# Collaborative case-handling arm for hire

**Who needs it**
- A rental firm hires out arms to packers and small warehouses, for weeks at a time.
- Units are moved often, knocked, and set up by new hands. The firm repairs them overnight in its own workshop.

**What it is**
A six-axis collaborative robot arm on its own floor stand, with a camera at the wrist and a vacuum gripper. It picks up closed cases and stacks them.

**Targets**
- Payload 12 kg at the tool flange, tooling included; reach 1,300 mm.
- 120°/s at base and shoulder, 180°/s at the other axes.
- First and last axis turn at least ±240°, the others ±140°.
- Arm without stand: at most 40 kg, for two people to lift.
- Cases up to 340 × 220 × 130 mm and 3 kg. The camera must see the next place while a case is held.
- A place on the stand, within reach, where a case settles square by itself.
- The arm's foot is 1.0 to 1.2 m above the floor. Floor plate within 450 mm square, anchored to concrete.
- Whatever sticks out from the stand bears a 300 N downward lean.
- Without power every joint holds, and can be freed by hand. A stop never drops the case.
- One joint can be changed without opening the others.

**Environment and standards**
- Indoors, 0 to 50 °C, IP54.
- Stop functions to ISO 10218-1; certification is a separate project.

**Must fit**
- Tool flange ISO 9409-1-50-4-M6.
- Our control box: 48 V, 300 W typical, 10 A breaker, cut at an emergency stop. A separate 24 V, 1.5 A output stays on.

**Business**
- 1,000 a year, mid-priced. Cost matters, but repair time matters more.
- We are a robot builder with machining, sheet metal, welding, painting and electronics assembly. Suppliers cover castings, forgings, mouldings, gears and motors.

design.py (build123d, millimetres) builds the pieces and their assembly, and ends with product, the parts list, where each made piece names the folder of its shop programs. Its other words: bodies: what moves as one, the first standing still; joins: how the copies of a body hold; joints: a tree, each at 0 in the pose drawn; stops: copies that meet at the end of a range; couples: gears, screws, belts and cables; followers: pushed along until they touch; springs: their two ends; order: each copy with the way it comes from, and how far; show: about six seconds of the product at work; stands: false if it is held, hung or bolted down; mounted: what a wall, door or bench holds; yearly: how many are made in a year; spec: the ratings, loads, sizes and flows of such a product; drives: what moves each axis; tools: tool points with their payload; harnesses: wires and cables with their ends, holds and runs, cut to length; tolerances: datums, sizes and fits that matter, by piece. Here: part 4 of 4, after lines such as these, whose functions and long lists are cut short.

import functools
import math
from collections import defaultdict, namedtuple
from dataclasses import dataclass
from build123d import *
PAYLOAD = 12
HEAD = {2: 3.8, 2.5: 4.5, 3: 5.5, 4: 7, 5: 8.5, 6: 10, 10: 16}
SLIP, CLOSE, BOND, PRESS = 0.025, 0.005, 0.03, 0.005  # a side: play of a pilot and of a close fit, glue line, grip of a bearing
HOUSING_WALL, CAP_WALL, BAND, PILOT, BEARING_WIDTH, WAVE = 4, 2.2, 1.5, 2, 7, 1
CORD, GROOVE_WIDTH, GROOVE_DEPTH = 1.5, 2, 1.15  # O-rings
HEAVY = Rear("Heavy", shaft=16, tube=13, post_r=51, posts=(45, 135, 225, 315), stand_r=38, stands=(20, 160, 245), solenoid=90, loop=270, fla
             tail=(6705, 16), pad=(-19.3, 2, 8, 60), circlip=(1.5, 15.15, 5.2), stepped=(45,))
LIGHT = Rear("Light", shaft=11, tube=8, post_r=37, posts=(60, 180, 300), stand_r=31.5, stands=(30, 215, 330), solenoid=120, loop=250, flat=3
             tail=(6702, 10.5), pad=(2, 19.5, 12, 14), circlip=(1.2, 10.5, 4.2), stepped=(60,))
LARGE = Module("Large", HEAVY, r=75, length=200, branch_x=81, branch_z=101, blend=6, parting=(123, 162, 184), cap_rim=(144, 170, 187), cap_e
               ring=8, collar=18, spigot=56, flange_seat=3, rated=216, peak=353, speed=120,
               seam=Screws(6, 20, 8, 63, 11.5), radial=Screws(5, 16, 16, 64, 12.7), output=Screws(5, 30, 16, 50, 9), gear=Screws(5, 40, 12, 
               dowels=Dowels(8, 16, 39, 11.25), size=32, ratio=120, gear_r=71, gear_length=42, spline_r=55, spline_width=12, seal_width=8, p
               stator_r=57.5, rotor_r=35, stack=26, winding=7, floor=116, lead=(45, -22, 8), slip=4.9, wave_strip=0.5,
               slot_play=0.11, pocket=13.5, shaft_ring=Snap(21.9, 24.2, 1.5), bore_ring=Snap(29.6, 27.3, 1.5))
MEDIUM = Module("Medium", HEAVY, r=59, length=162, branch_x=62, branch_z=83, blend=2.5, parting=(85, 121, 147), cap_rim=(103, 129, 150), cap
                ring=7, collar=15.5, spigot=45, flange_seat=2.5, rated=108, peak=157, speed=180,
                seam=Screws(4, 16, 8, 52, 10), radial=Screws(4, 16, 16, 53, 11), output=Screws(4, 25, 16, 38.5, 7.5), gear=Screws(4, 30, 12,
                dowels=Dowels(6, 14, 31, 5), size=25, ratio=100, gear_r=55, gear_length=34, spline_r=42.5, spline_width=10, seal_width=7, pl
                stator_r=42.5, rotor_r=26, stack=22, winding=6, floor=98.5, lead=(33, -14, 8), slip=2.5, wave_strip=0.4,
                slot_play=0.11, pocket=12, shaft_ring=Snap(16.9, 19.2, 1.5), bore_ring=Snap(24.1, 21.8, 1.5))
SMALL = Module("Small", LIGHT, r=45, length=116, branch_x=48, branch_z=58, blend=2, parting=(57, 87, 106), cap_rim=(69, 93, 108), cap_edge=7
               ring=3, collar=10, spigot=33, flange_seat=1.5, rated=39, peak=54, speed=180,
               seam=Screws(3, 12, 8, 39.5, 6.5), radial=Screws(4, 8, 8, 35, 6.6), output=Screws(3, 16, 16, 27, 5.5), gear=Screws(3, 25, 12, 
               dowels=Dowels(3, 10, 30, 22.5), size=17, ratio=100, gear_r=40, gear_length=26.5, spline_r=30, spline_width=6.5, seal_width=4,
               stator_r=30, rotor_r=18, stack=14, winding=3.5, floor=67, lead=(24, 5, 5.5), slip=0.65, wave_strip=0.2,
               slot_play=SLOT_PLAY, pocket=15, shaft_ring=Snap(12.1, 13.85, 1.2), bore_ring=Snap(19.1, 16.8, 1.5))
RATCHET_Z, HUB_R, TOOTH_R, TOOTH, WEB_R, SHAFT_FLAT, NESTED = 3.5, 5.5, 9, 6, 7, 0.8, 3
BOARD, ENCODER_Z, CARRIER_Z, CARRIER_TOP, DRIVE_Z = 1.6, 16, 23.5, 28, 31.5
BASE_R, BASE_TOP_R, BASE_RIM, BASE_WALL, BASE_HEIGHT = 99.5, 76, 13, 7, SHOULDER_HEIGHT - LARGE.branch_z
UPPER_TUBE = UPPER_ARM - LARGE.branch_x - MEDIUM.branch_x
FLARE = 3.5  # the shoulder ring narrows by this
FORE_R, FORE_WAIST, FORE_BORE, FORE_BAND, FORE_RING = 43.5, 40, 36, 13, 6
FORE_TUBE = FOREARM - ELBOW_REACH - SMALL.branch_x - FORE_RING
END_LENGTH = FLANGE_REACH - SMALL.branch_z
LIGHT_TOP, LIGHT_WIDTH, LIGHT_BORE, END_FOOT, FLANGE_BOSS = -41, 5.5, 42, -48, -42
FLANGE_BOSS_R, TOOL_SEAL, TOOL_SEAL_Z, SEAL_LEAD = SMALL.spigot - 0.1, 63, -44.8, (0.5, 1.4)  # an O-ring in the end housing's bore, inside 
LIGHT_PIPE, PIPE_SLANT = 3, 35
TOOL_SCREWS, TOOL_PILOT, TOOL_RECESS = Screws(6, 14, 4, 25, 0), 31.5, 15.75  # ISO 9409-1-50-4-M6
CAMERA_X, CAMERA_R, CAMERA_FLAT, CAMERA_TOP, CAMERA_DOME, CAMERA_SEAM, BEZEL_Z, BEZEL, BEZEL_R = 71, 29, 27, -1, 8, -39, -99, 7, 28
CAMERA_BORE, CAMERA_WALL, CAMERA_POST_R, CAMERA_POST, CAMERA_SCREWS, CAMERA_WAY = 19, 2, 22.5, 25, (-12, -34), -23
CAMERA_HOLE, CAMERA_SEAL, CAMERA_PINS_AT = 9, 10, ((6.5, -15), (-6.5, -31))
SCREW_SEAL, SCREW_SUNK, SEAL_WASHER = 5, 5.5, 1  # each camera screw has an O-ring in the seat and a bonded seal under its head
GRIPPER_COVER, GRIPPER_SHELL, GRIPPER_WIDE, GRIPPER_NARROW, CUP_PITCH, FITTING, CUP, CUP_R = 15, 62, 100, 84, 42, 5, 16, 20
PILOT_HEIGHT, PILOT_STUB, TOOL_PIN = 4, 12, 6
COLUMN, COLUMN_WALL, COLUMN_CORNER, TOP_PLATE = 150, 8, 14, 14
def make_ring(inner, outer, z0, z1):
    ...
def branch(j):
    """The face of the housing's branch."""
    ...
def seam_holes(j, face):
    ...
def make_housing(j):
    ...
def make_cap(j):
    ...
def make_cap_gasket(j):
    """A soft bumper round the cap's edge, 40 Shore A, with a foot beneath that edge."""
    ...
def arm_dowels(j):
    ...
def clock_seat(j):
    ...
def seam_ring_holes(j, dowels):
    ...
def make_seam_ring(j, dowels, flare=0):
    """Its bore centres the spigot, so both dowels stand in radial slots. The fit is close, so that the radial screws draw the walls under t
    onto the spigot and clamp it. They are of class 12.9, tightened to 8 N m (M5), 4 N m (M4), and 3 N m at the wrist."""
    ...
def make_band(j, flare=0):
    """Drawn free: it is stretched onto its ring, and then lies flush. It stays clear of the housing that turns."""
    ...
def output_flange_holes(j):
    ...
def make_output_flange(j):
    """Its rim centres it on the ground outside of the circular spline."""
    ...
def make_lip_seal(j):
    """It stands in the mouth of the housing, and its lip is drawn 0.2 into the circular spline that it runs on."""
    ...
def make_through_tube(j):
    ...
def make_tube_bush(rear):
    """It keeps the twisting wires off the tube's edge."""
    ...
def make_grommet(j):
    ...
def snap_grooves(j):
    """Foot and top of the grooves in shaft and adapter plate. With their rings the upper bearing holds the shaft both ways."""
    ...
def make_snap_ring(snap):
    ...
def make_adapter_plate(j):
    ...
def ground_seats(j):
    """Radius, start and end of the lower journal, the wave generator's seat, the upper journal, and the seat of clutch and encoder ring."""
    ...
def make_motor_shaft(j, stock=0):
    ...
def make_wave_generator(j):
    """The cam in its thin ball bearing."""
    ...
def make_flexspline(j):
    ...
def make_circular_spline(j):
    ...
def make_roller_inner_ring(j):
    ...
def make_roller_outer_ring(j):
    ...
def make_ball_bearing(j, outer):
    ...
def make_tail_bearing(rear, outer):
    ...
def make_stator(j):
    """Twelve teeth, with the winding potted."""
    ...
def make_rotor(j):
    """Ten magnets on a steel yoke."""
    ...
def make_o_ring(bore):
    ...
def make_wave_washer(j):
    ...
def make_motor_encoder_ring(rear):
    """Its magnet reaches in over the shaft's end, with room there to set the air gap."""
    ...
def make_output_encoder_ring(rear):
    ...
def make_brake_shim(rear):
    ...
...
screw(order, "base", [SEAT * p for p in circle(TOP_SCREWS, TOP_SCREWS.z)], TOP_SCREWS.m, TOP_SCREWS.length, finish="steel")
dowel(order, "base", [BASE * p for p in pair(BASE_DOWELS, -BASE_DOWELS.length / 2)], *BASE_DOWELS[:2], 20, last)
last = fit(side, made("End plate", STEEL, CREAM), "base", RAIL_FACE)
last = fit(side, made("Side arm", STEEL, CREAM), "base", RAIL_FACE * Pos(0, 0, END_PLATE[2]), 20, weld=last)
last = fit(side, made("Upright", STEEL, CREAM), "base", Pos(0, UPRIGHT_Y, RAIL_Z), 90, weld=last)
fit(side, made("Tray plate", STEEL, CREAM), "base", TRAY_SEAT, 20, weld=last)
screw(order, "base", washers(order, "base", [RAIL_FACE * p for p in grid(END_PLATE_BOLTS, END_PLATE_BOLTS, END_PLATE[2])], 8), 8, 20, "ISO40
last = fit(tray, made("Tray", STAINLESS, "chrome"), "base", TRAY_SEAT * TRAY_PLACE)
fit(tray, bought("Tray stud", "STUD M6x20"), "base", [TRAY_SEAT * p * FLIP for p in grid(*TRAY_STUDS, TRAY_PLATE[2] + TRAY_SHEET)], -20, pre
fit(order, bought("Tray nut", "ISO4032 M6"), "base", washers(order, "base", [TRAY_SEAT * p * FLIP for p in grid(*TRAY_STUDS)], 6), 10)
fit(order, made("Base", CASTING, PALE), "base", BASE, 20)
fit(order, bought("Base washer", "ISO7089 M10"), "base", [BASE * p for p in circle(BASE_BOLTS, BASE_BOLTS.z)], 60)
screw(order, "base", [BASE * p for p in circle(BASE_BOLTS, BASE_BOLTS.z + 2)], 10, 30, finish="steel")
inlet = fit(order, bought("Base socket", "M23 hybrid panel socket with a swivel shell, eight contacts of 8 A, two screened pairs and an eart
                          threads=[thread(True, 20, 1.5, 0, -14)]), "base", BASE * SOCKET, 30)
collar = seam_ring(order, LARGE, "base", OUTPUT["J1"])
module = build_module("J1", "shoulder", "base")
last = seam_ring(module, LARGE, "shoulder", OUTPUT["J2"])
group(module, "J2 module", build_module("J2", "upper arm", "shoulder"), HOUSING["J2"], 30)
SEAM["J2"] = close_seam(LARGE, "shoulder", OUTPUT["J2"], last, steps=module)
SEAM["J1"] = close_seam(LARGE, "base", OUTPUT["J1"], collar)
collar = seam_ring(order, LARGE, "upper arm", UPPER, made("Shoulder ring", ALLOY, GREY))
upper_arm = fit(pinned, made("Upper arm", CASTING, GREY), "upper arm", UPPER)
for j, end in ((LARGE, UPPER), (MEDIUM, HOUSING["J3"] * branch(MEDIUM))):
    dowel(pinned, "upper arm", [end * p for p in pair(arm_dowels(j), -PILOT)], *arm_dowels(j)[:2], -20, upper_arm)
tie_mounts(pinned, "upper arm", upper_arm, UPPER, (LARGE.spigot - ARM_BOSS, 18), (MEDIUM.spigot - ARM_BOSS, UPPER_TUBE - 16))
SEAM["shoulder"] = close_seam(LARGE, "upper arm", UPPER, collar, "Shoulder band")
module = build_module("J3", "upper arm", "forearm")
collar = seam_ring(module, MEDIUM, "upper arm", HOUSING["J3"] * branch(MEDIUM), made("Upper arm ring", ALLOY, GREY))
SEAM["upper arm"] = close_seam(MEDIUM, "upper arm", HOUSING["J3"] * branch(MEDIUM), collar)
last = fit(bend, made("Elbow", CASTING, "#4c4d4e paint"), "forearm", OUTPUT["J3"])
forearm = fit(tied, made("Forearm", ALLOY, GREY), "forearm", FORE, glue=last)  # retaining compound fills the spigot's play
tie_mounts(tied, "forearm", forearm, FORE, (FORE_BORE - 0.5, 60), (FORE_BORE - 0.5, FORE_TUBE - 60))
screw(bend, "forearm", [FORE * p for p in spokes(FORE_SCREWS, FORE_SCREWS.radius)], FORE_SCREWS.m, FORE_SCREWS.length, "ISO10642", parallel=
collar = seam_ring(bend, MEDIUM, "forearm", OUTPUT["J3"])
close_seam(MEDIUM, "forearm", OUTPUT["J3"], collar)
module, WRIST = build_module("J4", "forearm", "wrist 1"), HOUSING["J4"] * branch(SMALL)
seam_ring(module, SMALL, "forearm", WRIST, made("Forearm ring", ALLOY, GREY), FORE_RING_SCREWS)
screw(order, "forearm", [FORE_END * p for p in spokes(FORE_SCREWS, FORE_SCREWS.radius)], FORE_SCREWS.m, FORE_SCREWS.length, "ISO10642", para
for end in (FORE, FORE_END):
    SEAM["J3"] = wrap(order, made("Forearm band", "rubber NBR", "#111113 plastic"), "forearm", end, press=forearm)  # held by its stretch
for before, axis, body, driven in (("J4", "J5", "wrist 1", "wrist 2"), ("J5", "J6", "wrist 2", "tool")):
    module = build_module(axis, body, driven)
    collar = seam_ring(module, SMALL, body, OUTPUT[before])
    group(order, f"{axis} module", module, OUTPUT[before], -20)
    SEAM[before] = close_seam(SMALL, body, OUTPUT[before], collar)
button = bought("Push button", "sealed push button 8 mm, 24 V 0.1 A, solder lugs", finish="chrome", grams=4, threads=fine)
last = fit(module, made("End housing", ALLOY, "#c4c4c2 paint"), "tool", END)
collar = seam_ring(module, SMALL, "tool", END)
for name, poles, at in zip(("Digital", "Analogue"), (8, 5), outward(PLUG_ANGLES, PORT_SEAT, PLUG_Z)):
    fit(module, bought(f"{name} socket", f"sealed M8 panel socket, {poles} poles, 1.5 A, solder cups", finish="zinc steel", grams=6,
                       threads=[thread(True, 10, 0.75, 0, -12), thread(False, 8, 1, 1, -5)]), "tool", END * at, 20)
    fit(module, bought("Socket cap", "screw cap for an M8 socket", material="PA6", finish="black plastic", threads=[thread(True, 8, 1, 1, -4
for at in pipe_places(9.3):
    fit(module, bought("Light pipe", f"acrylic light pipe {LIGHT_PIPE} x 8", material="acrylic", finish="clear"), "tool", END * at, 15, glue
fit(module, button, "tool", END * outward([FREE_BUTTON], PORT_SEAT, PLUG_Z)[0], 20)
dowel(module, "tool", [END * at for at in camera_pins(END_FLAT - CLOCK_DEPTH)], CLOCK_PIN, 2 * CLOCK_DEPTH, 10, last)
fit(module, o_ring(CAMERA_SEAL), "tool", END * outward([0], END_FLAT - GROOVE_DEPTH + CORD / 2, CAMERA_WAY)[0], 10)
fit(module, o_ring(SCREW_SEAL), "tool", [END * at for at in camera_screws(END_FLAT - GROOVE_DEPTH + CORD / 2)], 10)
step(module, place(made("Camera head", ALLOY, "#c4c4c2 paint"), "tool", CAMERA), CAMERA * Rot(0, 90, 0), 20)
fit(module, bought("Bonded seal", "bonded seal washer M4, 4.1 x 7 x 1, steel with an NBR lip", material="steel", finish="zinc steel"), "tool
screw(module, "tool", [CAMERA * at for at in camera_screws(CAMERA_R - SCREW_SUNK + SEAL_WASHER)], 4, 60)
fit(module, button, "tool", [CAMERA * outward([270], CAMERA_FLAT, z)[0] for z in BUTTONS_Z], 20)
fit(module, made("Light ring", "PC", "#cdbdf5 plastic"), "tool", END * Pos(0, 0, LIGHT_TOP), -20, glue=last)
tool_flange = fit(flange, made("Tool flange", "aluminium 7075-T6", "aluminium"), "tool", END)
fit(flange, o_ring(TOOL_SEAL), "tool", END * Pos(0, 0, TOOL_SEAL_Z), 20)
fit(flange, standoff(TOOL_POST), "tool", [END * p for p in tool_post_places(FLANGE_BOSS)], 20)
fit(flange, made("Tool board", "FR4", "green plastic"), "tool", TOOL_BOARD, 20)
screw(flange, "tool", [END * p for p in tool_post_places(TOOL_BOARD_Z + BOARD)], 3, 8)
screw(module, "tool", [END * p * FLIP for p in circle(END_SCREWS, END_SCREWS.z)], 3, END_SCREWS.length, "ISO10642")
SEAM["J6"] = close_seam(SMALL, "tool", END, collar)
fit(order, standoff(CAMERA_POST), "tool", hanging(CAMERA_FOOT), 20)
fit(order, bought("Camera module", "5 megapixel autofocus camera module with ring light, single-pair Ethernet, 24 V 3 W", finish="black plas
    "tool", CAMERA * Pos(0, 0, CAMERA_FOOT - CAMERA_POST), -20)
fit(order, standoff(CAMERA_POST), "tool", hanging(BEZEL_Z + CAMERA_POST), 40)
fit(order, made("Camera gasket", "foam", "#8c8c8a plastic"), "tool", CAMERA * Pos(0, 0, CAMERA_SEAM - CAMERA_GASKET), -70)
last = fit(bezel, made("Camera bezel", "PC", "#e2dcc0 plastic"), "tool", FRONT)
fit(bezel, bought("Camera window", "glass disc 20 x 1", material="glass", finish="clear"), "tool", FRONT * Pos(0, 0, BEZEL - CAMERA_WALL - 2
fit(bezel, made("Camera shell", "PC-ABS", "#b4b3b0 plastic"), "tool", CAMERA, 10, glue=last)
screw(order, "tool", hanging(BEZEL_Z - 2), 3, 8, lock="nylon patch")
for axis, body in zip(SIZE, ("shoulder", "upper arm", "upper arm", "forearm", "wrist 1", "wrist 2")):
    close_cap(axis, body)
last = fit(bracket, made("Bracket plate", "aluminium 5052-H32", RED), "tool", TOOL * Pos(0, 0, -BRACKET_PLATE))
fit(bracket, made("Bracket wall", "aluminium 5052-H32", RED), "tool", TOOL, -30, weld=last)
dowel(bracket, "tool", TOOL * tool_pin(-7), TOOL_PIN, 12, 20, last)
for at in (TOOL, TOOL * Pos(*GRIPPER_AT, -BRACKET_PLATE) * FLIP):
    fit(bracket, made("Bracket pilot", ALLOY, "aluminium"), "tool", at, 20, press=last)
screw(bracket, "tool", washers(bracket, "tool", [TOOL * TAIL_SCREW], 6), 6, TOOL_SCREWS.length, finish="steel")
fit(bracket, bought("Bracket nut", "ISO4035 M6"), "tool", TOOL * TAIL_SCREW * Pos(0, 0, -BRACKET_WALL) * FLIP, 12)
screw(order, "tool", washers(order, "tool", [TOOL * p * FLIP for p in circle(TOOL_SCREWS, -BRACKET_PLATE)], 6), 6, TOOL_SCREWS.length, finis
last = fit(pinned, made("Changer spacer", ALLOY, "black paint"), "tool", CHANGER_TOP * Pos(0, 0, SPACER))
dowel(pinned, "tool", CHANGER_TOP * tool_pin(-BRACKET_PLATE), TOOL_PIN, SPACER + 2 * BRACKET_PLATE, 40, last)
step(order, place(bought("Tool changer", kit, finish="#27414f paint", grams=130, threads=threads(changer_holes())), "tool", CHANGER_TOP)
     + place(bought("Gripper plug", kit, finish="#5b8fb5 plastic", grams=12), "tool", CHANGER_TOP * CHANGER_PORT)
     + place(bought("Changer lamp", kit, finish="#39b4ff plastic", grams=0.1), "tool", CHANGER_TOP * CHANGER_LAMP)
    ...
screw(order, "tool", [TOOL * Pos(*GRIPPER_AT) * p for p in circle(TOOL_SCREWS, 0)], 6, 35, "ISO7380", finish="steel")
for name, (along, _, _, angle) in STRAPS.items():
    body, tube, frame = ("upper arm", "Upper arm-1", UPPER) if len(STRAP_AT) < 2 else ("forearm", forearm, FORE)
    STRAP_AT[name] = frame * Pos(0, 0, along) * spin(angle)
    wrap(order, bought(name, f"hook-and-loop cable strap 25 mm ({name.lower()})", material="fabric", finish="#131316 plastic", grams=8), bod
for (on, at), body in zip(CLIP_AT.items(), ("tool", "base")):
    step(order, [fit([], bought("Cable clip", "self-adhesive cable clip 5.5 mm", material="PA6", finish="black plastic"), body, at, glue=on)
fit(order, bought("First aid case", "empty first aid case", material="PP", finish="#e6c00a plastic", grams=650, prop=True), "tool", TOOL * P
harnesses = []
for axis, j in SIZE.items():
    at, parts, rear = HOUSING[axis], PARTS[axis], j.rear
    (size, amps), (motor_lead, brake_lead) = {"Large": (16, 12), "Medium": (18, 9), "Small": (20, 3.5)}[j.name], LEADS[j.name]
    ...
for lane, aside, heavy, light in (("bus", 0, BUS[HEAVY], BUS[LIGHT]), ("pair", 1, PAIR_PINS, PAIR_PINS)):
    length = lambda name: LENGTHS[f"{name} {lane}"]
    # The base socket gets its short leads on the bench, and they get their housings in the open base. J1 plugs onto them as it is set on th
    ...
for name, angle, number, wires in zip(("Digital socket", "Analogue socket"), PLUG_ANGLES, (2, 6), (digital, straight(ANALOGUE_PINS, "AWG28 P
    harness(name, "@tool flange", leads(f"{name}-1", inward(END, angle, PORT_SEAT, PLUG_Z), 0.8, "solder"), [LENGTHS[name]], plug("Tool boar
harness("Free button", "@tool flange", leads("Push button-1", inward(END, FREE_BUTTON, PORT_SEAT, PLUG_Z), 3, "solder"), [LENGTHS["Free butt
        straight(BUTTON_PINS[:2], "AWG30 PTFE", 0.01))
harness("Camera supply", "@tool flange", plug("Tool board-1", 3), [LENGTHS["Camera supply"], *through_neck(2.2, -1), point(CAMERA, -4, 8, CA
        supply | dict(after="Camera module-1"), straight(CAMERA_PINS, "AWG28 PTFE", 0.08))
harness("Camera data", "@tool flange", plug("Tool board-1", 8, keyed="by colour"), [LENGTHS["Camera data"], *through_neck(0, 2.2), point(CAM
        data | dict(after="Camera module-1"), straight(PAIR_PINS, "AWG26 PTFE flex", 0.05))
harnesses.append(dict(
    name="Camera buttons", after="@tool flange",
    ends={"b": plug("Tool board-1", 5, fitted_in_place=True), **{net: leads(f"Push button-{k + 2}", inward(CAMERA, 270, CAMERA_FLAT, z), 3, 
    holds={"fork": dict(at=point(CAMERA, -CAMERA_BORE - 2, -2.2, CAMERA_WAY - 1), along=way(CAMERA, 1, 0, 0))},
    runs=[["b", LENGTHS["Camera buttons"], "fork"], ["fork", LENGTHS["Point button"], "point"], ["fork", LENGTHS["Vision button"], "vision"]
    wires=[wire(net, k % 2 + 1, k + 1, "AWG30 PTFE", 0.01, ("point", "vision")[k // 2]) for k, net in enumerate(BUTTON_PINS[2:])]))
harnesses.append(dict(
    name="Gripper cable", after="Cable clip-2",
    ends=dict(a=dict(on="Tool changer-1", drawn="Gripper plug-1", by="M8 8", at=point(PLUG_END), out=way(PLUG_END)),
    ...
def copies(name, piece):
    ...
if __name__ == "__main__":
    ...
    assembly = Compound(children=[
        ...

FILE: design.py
        *copies("Heavy carrier", make_carrier(HEAVY)),  # Heavy carrier
        *copies("Heavy tube bearing inner ring", make_tail_bearing(HEAVY, outer=False)),  # Heavy tube bearing inner ring
        *copies("Heavy tube bearing outer ring", make_tail_bearing(HEAVY, outer=True)),  # Heavy tube bearing outer ring
        *copies("Heavy gap pad", make_gap_pad(HEAVY)),  # Heavy gap pad
        *copies("Cap screw M3x30, thread lock", make_screw("ISO4762", 3, 30)),  # Cap screw M3x30, thread lock
        *copies("Heavy tube bush", make_tube_bush(HEAVY)),  # Heavy tube bush
        *copies("Large grommet", make_grommet(LARGE)),  # Large grommet
        *copies("Heavy drive board", make_drive_board(HEAVY)),  # Heavy drive board
        *copies("Standoff M4x70, thread lock", make_standoff(70, 4)),  # Standoff M4x70, thread lock
        *copies("Cap screw M5x16, thread lock", make_screw("ISO4762", 5, 16)),  # Cap screw M5x16, thread lock
        *copies("Large band", make_band(LARGE)),  # Large band
        *copies("Base socket", make_base_socket()),  # Base socket
        *copies("Shoulder ring", make_seam_ring(LARGE, arm_dowels(LARGE), FLARE)),  # Shoulder ring
        *copies("Upper arm", make_upper_arm()),  # Upper arm
        *copies("Dowel 6x14", make_pin(6, 14)),  # Dowel 6x14
        *copies("Tie mount", make_tie_mount()),  # Tie mount
        *copies("Shoulder band", make_band(LARGE, FLARE)),  # Shoulder band
        *copies("Medium housing", make_housing(MEDIUM)),  # Medium housing
        *copies("Medium stator", make_stator(MEDIUM)),  # Medium stator
        *copies("Medium adapter plate", make_adapter_plate(MEDIUM)),  # Medium adapter plate
        *copies("O-ring 90.5", make_o_ring(90.5)),  # O-ring 90.5
        *copies("Medium bearing inner ring", make_ball_bearing(MEDIUM, outer=False)),  # Medium bearing inner ring
        *copies("Medium bearing outer ring", make_ball_bearing(MEDIUM, outer=True)),  # Medium bearing outer ring
        *copies("Medium bore snap ring", make_snap_ring(MEDIUM.bore_ring)),  # Medium bore snap ring
        *copies("Medium motor shaft", make_motor_shaft(MEDIUM)),  # Medium motor shaft
        *copies("Medium shaft snap ring", make_snap_ring(MEDIUM.shaft_ring)),  # Medium shaft snap ring
        *copies("Medium rotor", make_rotor(MEDIUM)),  # Medium rotor
        *copies("Medium wave generator", make_wave_generator(MEDIUM)),  # Medium wave generator
        *copies("Medium flexspline", make_flexspline(MEDIUM)),  # Medium flexspline
        *copies("Medium circular spline", make_circular_spline(MEDIUM)),  # Medium circular spline
        *copies("Medium crossed roller outer ring", make_roller_outer_ring(MEDIUM)),  # Medium crossed roller outer ring
        *copies("Medium crossed roller inner ring", make_roller_inner_ring(MEDIUM)),  # Medium crossed roller inner ring
        *copies("Cap screw M4x30, thread lock", make_screw("ISO4762", 4, 30)),  # Cap screw M4x30, thread lock
        *copies("Medium lip seal", make_lip_seal(MEDIUM)),  # Medium lip seal
        *copies("Medium output flange", make_output_flange(MEDIUM)),  # Medium output flange
        *copies("Medium through tube", make_through_tube(MEDIUM)),  # Medium through tube
        *copies("Medium wave washer", make_wave_washer(MEDIUM)),  # Medium wave washer
        *copies("O-ring 66.5", make_o_ring(66.5)),  # O-ring 66.5
        *copies("Cap screw M4x25, thread lock", make_screw("ISO4762", 4, 25)),  # Cap screw M4x25, thread lock
        *copies("Medium brake wave spring 2.5 N m", make_wave_spring(MEDIUM)),  # Medium brake wave spring 2.5 N m
        *copies("Medium grommet", make_grommet(MEDIUM)),  # Medium grommet
        *copies("Standoff M3x20, thread lock", make_standoff(20, 3)),  # Standoff M3x20, thread lock
        *copies("Upper arm ring", make_seam_ring(MEDIUM, arm_dowels(MEDIUM))),  # Upper arm ring
        *copies("Medium band", make_band(MEDIUM)),  # Medium band
        *copies("Elbow", make_elbow()),  # Elbow
        *copies("Forearm", make_forearm()),  # Forearm
        *copies("Countersunk screw M4x12, thread lock", make_screw("ISO10642", 4, 12)),  # Countersunk screw M4x12, thread lock
        *copies("Medium seam ring", make_seam_ring(MEDIUM, MEDIUM.dowels)),  # Medium seam ring
        *copies("Small housing", make_housing(SMALL)),  # Small housing
        *copies("Small stator", make_stator(SMALL)),  # Small stator
        *copies("Small adapter plate", make_adapter_plate(SMALL)),  # Small adapter plate
        *copies("O-ring 64.5", make_o_ring(64.5)),  # O-ring 64.5
        *copies("Small bearing inner ring", make_ball_bearing(SMALL, outer=False)),  # Small bearing inner ring
        *copies("Small bearing outer ring", make_ball_bearing(SMALL, outer=True)),  # Small bearing outer ring
        *copies("Small bore snap ring", make_snap_ring(SMALL.bore_ring)),  # Small bore snap ring
        *copies("Small motor shaft", make_motor_shaft(SMALL)),  # Small motor shaft
        *copies("Small shaft snap ring", make_snap_ring(SMALL.shaft_ring)),  # Small shaft snap ring
        *copies("Small rotor", make_rotor(SMALL)),  # Small rotor
        *copies("Small wave generator", make_wave_generator(SMALL)),  # Small wave generator
        *copies("Small flexspline", make_flexspline(SMALL)),  # Small flexspline
        *copies("Small circular spline", make_circular_spline(SMALL)),  # Small circular spline
        *copies("Small crossed roller outer ring", make_roller_outer_ring(SMALL)),  # Small crossed roller outer ring
        *copies("Small crossed roller inner ring", make_roller_inner_ring(SMALL)),  # Small crossed roller inner ring
        *copies("Cap screw M3x25, thread lock", make_screw("ISO4762", 3, 25)),  # Cap screw M3x25, thread lock
        *copies("Small lip seal", make_lip_seal(SMALL)),  # Small lip seal
        *copies("Small output flange", make_output_flange(SMALL)),  # Small output flange
        *copies("Small through tube", make_through_tube(SMALL)),  # Small through tube
        *copies("Dowel 3x10", make_pin(3, 10)),  # Dowel 3x10
        *copies("Small wave washer", make_wave_washer(SMALL)),  # Small wave washer
        *copies("O-ring 46.5", make_o_ring(46.5)),  # O-ring 46.5
        *copies("Cap screw M3x16, thread lock", make_screw("ISO4762", 3, 16)),  # Cap screw M3x16, thread lock
        *copies("Light brake shim", make_brake_shim(LIGHT)),  # Light brake shim
        *copies("Small brake wave spring 0.65 N m", make_wave_spring(SMALL)),  # Small brake wave spring 0.65 N m
        *copies("Light friction disc", make_friction_disc(LIGHT)),  # Light friction disc
        *copies("Light lining", make_lining(LIGHT)),  # Light lining
        *copies("Light ratchet", make_ratchet(LIGHT)),  # Light ratchet
        *copies("Light circlip", make_circlip(LIGHT)),  # Light circlip
        *copies("Light motor encoder ring", make_motor_encoder_ring(LIGHT)),  # Light motor encoder ring
        *copies("Light encoder board", make_encoder_board(LIGHT)),  # Light encoder board
        *copies("Light output encoder ring", make_output_encoder_ring(LIGHT)),  # Light output encoder ring
        *copies("Light carrier", make_carrier(LIGHT)),  # Light carrier
        *copies("Light tube bearing inner ring", make_tail_bearing(LIGHT, outer=False)),  # Light tube bearing inner ring
        *copies("Light tube bearing outer ring", make_tail_bearing(LIGHT, outer=True)),  # Light tube bearing outer ring
        *copies("Light gap pad", make_gap_pad(LIGHT)),  # Light gap pad
        *copies("Light tube bush", make_tube_bush(LIGHT)),  # Light tube bush
        *copies("Small grommet", make_grommet(SMALL)),  # Small grommet
        *copies("Light drive board", make_drive_board(LIGHT)),  # Light drive board
        *copies("Standoff M3x10, thread lock", make_standoff(10, 3)),  # Standoff M3x10, thread lock
        *copies("Forearm ring", make_forearm_ring()),  # Forearm ring
        *copies("Forearm band", make_forearm_band()),  # Forearm band
        *copies("Small seam ring", make_seam_ring(SMALL, SMALL.dowels)),  # Small seam ring
        *copies("Cap screw M3x12, thread lock", make_screw("ISO4762", 3, 12)),  # Cap screw M3x12, thread lock
        *copies("Cap screw M4x8, thread lock", make_screw("ISO4762", 4, 8)),  # Cap screw M4x8, thread lock
        *copies("Small band", make_band(SMALL)),  # Small band
        *copies("Push button", make_button()),  # Push button
        *copies("End housing", make_end_housing()),  # End housing
        *copies("Digital socket", make_tool_socket()),  # Digital socket
        *copies("Socket cap", make_socket_cap()),  # Socket cap
        *copies("Analogue socket", make_tool_socket()),  # Analogue socket
        *copies("Light pipe", make_ring(0, LIGHT_PIPE / 2, 0, 8)),  # Light pipe
        *copies("O-ring 10", make_o_ring(CAMERA_SEAL)),  # O-ring 10
        *copies("O-ring 5", make_o_ring(SCREW_SEAL)),  # O-ring 5
        *copies("Camera head", make_camera_head()),  # Camera head
        *copies("Bonded seal", make_ring(2, HEAD[4] / 2, 0, SEAL_WASHER)),  # Bonded seal
        *copies("Cap screw M4x60, thread lock", make_screw("ISO4762", 4, 60)),  # Cap screw M4x60, thread lock
        *copies("Light ring", make_light_ring()),  # Light ring
        *copies("Tool flange", make_tool_flange()),  # Tool flange
        *copies("O-ring 63", make_o_ring(TOOL_SEAL)),  # O-ring 63
        *copies("Standoff M3x8, thread lock", make_standoff(8, 3)),  # Standoff M3x8, thread lock
        *copies("Tool board", make_tool_board()),  # Tool board
        *copies("Countersunk screw M3x10, thread lock", make_screw("ISO10642", 3, 10)),  # Countersunk screw M3x10, thread lock
        *copies("Standoff M3x25, thread lock", make_standoff(25, 3)),  # Standoff M3x25, thread lock
        *copies("Camera module", make_camera_module()),  # Camera module
        *copies("Camera gasket", make_camera_gasket()),  # Camera gasket
        *copies("Camera bezel", make_camera_bezel()),  # Camera bezel
        *copies("Camera window", make_ring(0, 10, 0, 1)),  # Camera window
        *copies("Camera shell", make_camera_shell()),  # Camera shell
        *copies("Cap screw M3x8, nylon patch", make_screw("ISO4762", 3, 8)),  # Cap screw M3x8, nylon patch
        *copies("Large cap", make_cap(LARGE)),  # Large cap
        *copies("Large cap gasket", make_cap_gasket(LARGE)),  # Large cap gasket
        *copies("Cap screw M4x8, nylon patch", make_screw("ISO4762", 4, 8)),  # Cap screw M4x8, nylon patch
        *copies("Medium cap", make_cap(MEDIUM)),  # Medium cap
        *copies("Medium cap gasket", make_cap_gasket(MEDIUM)),  # Medium cap gasket
        *copies("Small cap", make_cap(SMALL)),  # Small cap
        *copies("Small cap gasket", make_cap_gasket(SMALL)),  # Small cap gasket
        *copies("Bracket plate", make_bracket_plate()),  # Bracket plate
        *copies("Bracket wall", make_bracket_wall()),  # Bracket wall
        *copies("Dowel 6x12", make_pin(6, 12)),  # Dowel 6x12
        *copies("Bracket pilot", make_bracket_pilot()),  # Bracket pilot
        *copies("Cap screw M6x14, thread lock", make_screw("ISO4762", 6, 14)),  # Cap screw M6x14, thread lock
        *copies("Bracket nut", make_nut(6, 10, 3)),  # Bracket nut
        *copies("Changer spacer", make_changer_spacer()),  # Changer spacer
        *copies("Dowel 6x30", make_pin(6, 30)),  # Dowel 6x30
        *copies("Tool changer", make_tool_changer()),  # Tool changer
        *copies("Gripper plug", make_gripper_plug()),  # Gripper plug
        *copies("Changer lamp", make_pin(4, 2.5)),  # Changer lamp
        *copies("Gripper cover", make_gripper_cover()),  # Gripper cover
        *copies("Gripper body", make_gripper_body()),  # Gripper body
        *copies("Cup fitting", make_cup_fitting()),  # Cup fitting
        *copies("Suction cup", make_suction_cup()),  # Suction cup
        *copies("Button screw M6x35, thread lock", make_screw("ISO7380", 6, 35)),  # Button screw M6x35, thread lock
        *copies("Shoulder strap", make_strap("Shoulder strap")),  # Shoulder strap
        *copies("Upper strap", make_strap("Upper strap")),  # Upper strap
        *copies("Elbow strap", make_strap("Elbow strap")),  # Elbow strap
        *copies("Wrist strap", make_strap("Wrist strap")),  # Wrist strap
        *copies("Cable clip", make_cable_clip()),  # Cable clip
        *copies("First aid case", make_case()),  # First aid case
    ])


def fits(datum, *rounds, faces=(), pins=(), **more):
    """ISO fits on round faces (radius, z, fit), bands on flat ones (radius, z, plus or minus), and the holes and slots for dowels.
    The datums are a point on the face where the piece seats, and the first round face, which centres it."""
    on = lambda r, z: point(spin(5), r, 0, z)
    return {"general": "ISO 2768-mK", "datums": [on(*datum), *[on(r, z) for r, z, _ in rounds[:1]]],
            "features": [*[{"at": on(r, z), "size": size} for r, z, size in rounds], *[{"at": on(r, z), "place": band} for r, z, band in faces], *dowel_fits(pins, **more)]}


def dowel_fits(bores, position=0.03):
    """The play of slot and spigot takes up the worst of a dowel's place, its size and the slot's wall."""
    return [*[{"at": point(bore.at, z=-1), "d": bore.d, "size": "H7", "position": position} for bore in bores if bore.reamed],
            *[{"at": point(bore.at, 0, side * bore.d / 2, -1), "place": 0.02} for bore in bores if bore.slot for side in (-1, 1)]]


tolerances = {"Tool flange": fits((TOOL_PILOT - 1, -END_LENGTH), (TOOL_RECESS, 3 - END_LENGTH, "H7"), (TOOL_PILOT, 1.5 - END_LENGTH, "h8"), (LIGHT_BORE, END_FOOT + 0.6, "H7"),
                                  (SMALL.spigot - GROOVE_DEPTH, TOOL_SEAL_Z, "h9"), pins=tool_flange_holes())}
for j in (LARGE, MEDIUM, SMALL):
    # The bands on the faces keep the wave washer's gap, and the ratchet's height over the floor, within 0.25.
    *journals, (tail_r, shoulder, _) = ground_seats(j)
    (_, shaft_stop), (bore_stop, _) = snap_grooves(j)
    tolerances |= {
        f"{j.name} housing": fits((j.gear_r - 0.5, j.plate_top), (j.gear_r, j.gear_top + 1, "H6"), (j.stator_r, j.stack_top - 6, "H7"),
                                  faces=[(j.rear.shaft + WEB_R + 0.5, j.floor, 0.08)], pins=seam_holes(j, branch(j))),
        f"{j.name} adapter plate": fits((j.gear_r - 1, j.plate_top), (j.gear_r - CLOSE, j.gear_top + 1, "h6"), (j.bearing[2] + BOND / 2, j.upper_bearing + 3, "H6"),
                                        faces=[(j.gear_r - 1, j.gear_top, 0.05), (j.bearing[2] - 1, j.bearing_top, 0.05), (j.bore_ring.groove - 0.3, bore_stop, 0.05)]),
        f"{j.name} output flange": fits((j.spline_r - 0.5, j.flange_top), (j.spigot - CLOSE, j.flange_top - 1, "h6"), (j.spline_r + CLOSE, j.flange_top + 1, "H6"),
                                        (j.bearing[2] + CLOSE, j.lower_bearing + 3, "H6"), (j.rear.journal, 1, "H6"),
                                        faces=[(j.bearing[2] - 1, j.lower_bearing - WAVE, 0.05)], pins=output_flange_holes(j)),
        f"{j.name} through tube": fits((j.rear.tube - 0.2, j.lower_bearing - WAVE), (j.rear.journal + 4 * PRESS, 1, "h6"), (j.rear.journal - CLOSE, j.floor + CARRIER_Z, "h6")),
        f"{j.name} motor shaft": fits((j.bearing[1] + 1, j.upper_bearing), *[(r, z + 3, "js5") for r, z, _ in journals], (tail_r, shoulder + 1, "h6"), (j.bearing[1] - 0.5 - BOND, j.stack_foot + 3, "h7"),
                                      faces=[(j.bearing[1] + 0.3, j.flange_top, 0.05), (tail_r + 0.5, shoulder, 0.05), (j.shaft_ring.groove + 0.2, shaft_stop, 0.05)]),
        f"{j.name} seam ring": fits((j.r - 1, 0), (j.spigot, j.collar - 1, "H7" if j is SMALL else "H6"), (j.spigot - SLIP, -1, "h7"), pins=seam_ring_holes(j, j.dowels))}
    tolerances[f"{j.name} housing"]["features"].append({"at": point(branch(j), j.spigot, 0, -1.5), "size": "H7"})
for name, j in (("Shoulder ring", LARGE), ("Upper arm ring", MEDIUM)):
    tolerances[name] = fits((j.r - 1, 0), (j.spigot, j.collar - 1, "H6"), (j.spigot - SLIP, -1, "h7"), pins=seam_ring_holes(j, arm_dowels(j)))
tolerances |= {
    "Top plate": fits((BASE_R - 1, TOP_PLATE), pins=top_plate_holes()),
    "Base": fits((LARGE.r - 1, BASE_HEIGHT), (LARGE.spigot, BASE_HEIGHT - 1.5, "H7"), pins=base_dowel_holes() + seam_holes(LARGE, Pos(0, 0, BASE_HEIGHT))),
    # The dowel holes at each end of the upper arm are placed from that end's spigot.
    "Upper arm": fits((LARGE.spigot - 2, LARGE.flange_seat), (LARGE.spigot - CLOSE, 6, "h6"), (MEDIUM.spigot - CLOSE, UPPER_TUBE - 6, "h6"), pins=upper_arm_holes(), position=0.06),
    "Elbow": fits((MEDIUM.r - 1, 0), (MEDIUM.spigot, -1.5, "H7"), pins=seam_holes(MEDIUM, Pos())),
    "Forearm": fits((FORE_BORE + 2, 0), (FORE_BORE, 2, "H7"), (FORE_BORE, FORE_TUBE - 2, "H7")),
    "Forearm ring": fits((SMALL.r - 1, 0), (SMALL.spigot - SLIP, -1, "h7"), (FORE_BORE - SLIP, FORE_RING + 2, "h7"), pins=clock_seat(SMALL)),
    "End housing": fits((SMALL.r - 2, 0), (SMALL.spigot, -1.5, "H7"), (LIGHT_BORE - SLIP, END_FOOT + 1, "h7"), pins=end_housing_holes()),
    "Camera head": {"general": "ISO 2768-mK", "datums": [[-CAMERA_FLAT, CAMERA_HOLE - 2, CAMERA_WAY]], "features": dowel_fits(camera_head_holes())},
    "Bracket pilot": fits((TOOL_RECESS - 1, 0), (TOOL_RECESS - SLIP, 2, "h7"), (PILOT_STUB / 2 + 4 * PRESS, -2, "h6")),
    "Changer spacer": fits((TOOL_PILOT - 1, 0), (TOOL_RECESS, -2, "H7"), pins=spacer_holes())}
tolerances["Elbow"]["features"].append({"at": point(ELBOW_END, FORE_BORE - SLIP, 0, 2), "size": "h7"})

product = {
    "name": "Six-axis collaborative robot arm with wrist camera and vacuum gripper",
    "yearly": 1000,
    "pieces": pieces, "bodies": bodies, "joins": joins, "joints": joints, "couples": couples, "drives": drives,
    "followers": followers, "stops": stops, "springs": springs, "order": order, "harnesses": harnesses, "tolerances": tolerances,
    "tools": [{"on": tool_flange, "at": point(TOOL), "payload_kg": PAYLOAD}],
    "stands": False, "mounted": [foot],
    "spec": {"grams": 33300 + 2400 + 66000, "volts": 48, "watts": 300, "ip": 54, "celsius": [0, 50], "ambient": 50, "mates": [[tool_flange, "PCD 50"]],
             "flows": [{"of": "air", "bar": -0.8, "in": point(GRIPPER * at, z=-FITTING - 7), "out": point(GRIPPER * at, z=7), "bore": 3} for at in cup_places(-GRIPPER_SHELL)]},
    "show": [{"move": {"J2": 8, "J3": 25, "J4": 25}, "seconds": 1.2},
             {"move": {"J1": -130, "J2": -25, "J3": 45, "J4": 58.7, "J5": 3.5, "J6": 90}, "seconds": 2},
             {"move": {"J2": -55, "J3": 50, "J4": 33.7}, "seconds": 1.2},
             {"move": {"J1": -60, "J2": -15, "J3": 60, "J4": 40, "J5": -45, "J6": -185}, "seconds": 2},
             {"move": {axis: 0 for axis in SIZE}, "seconds": 1.8}],
}
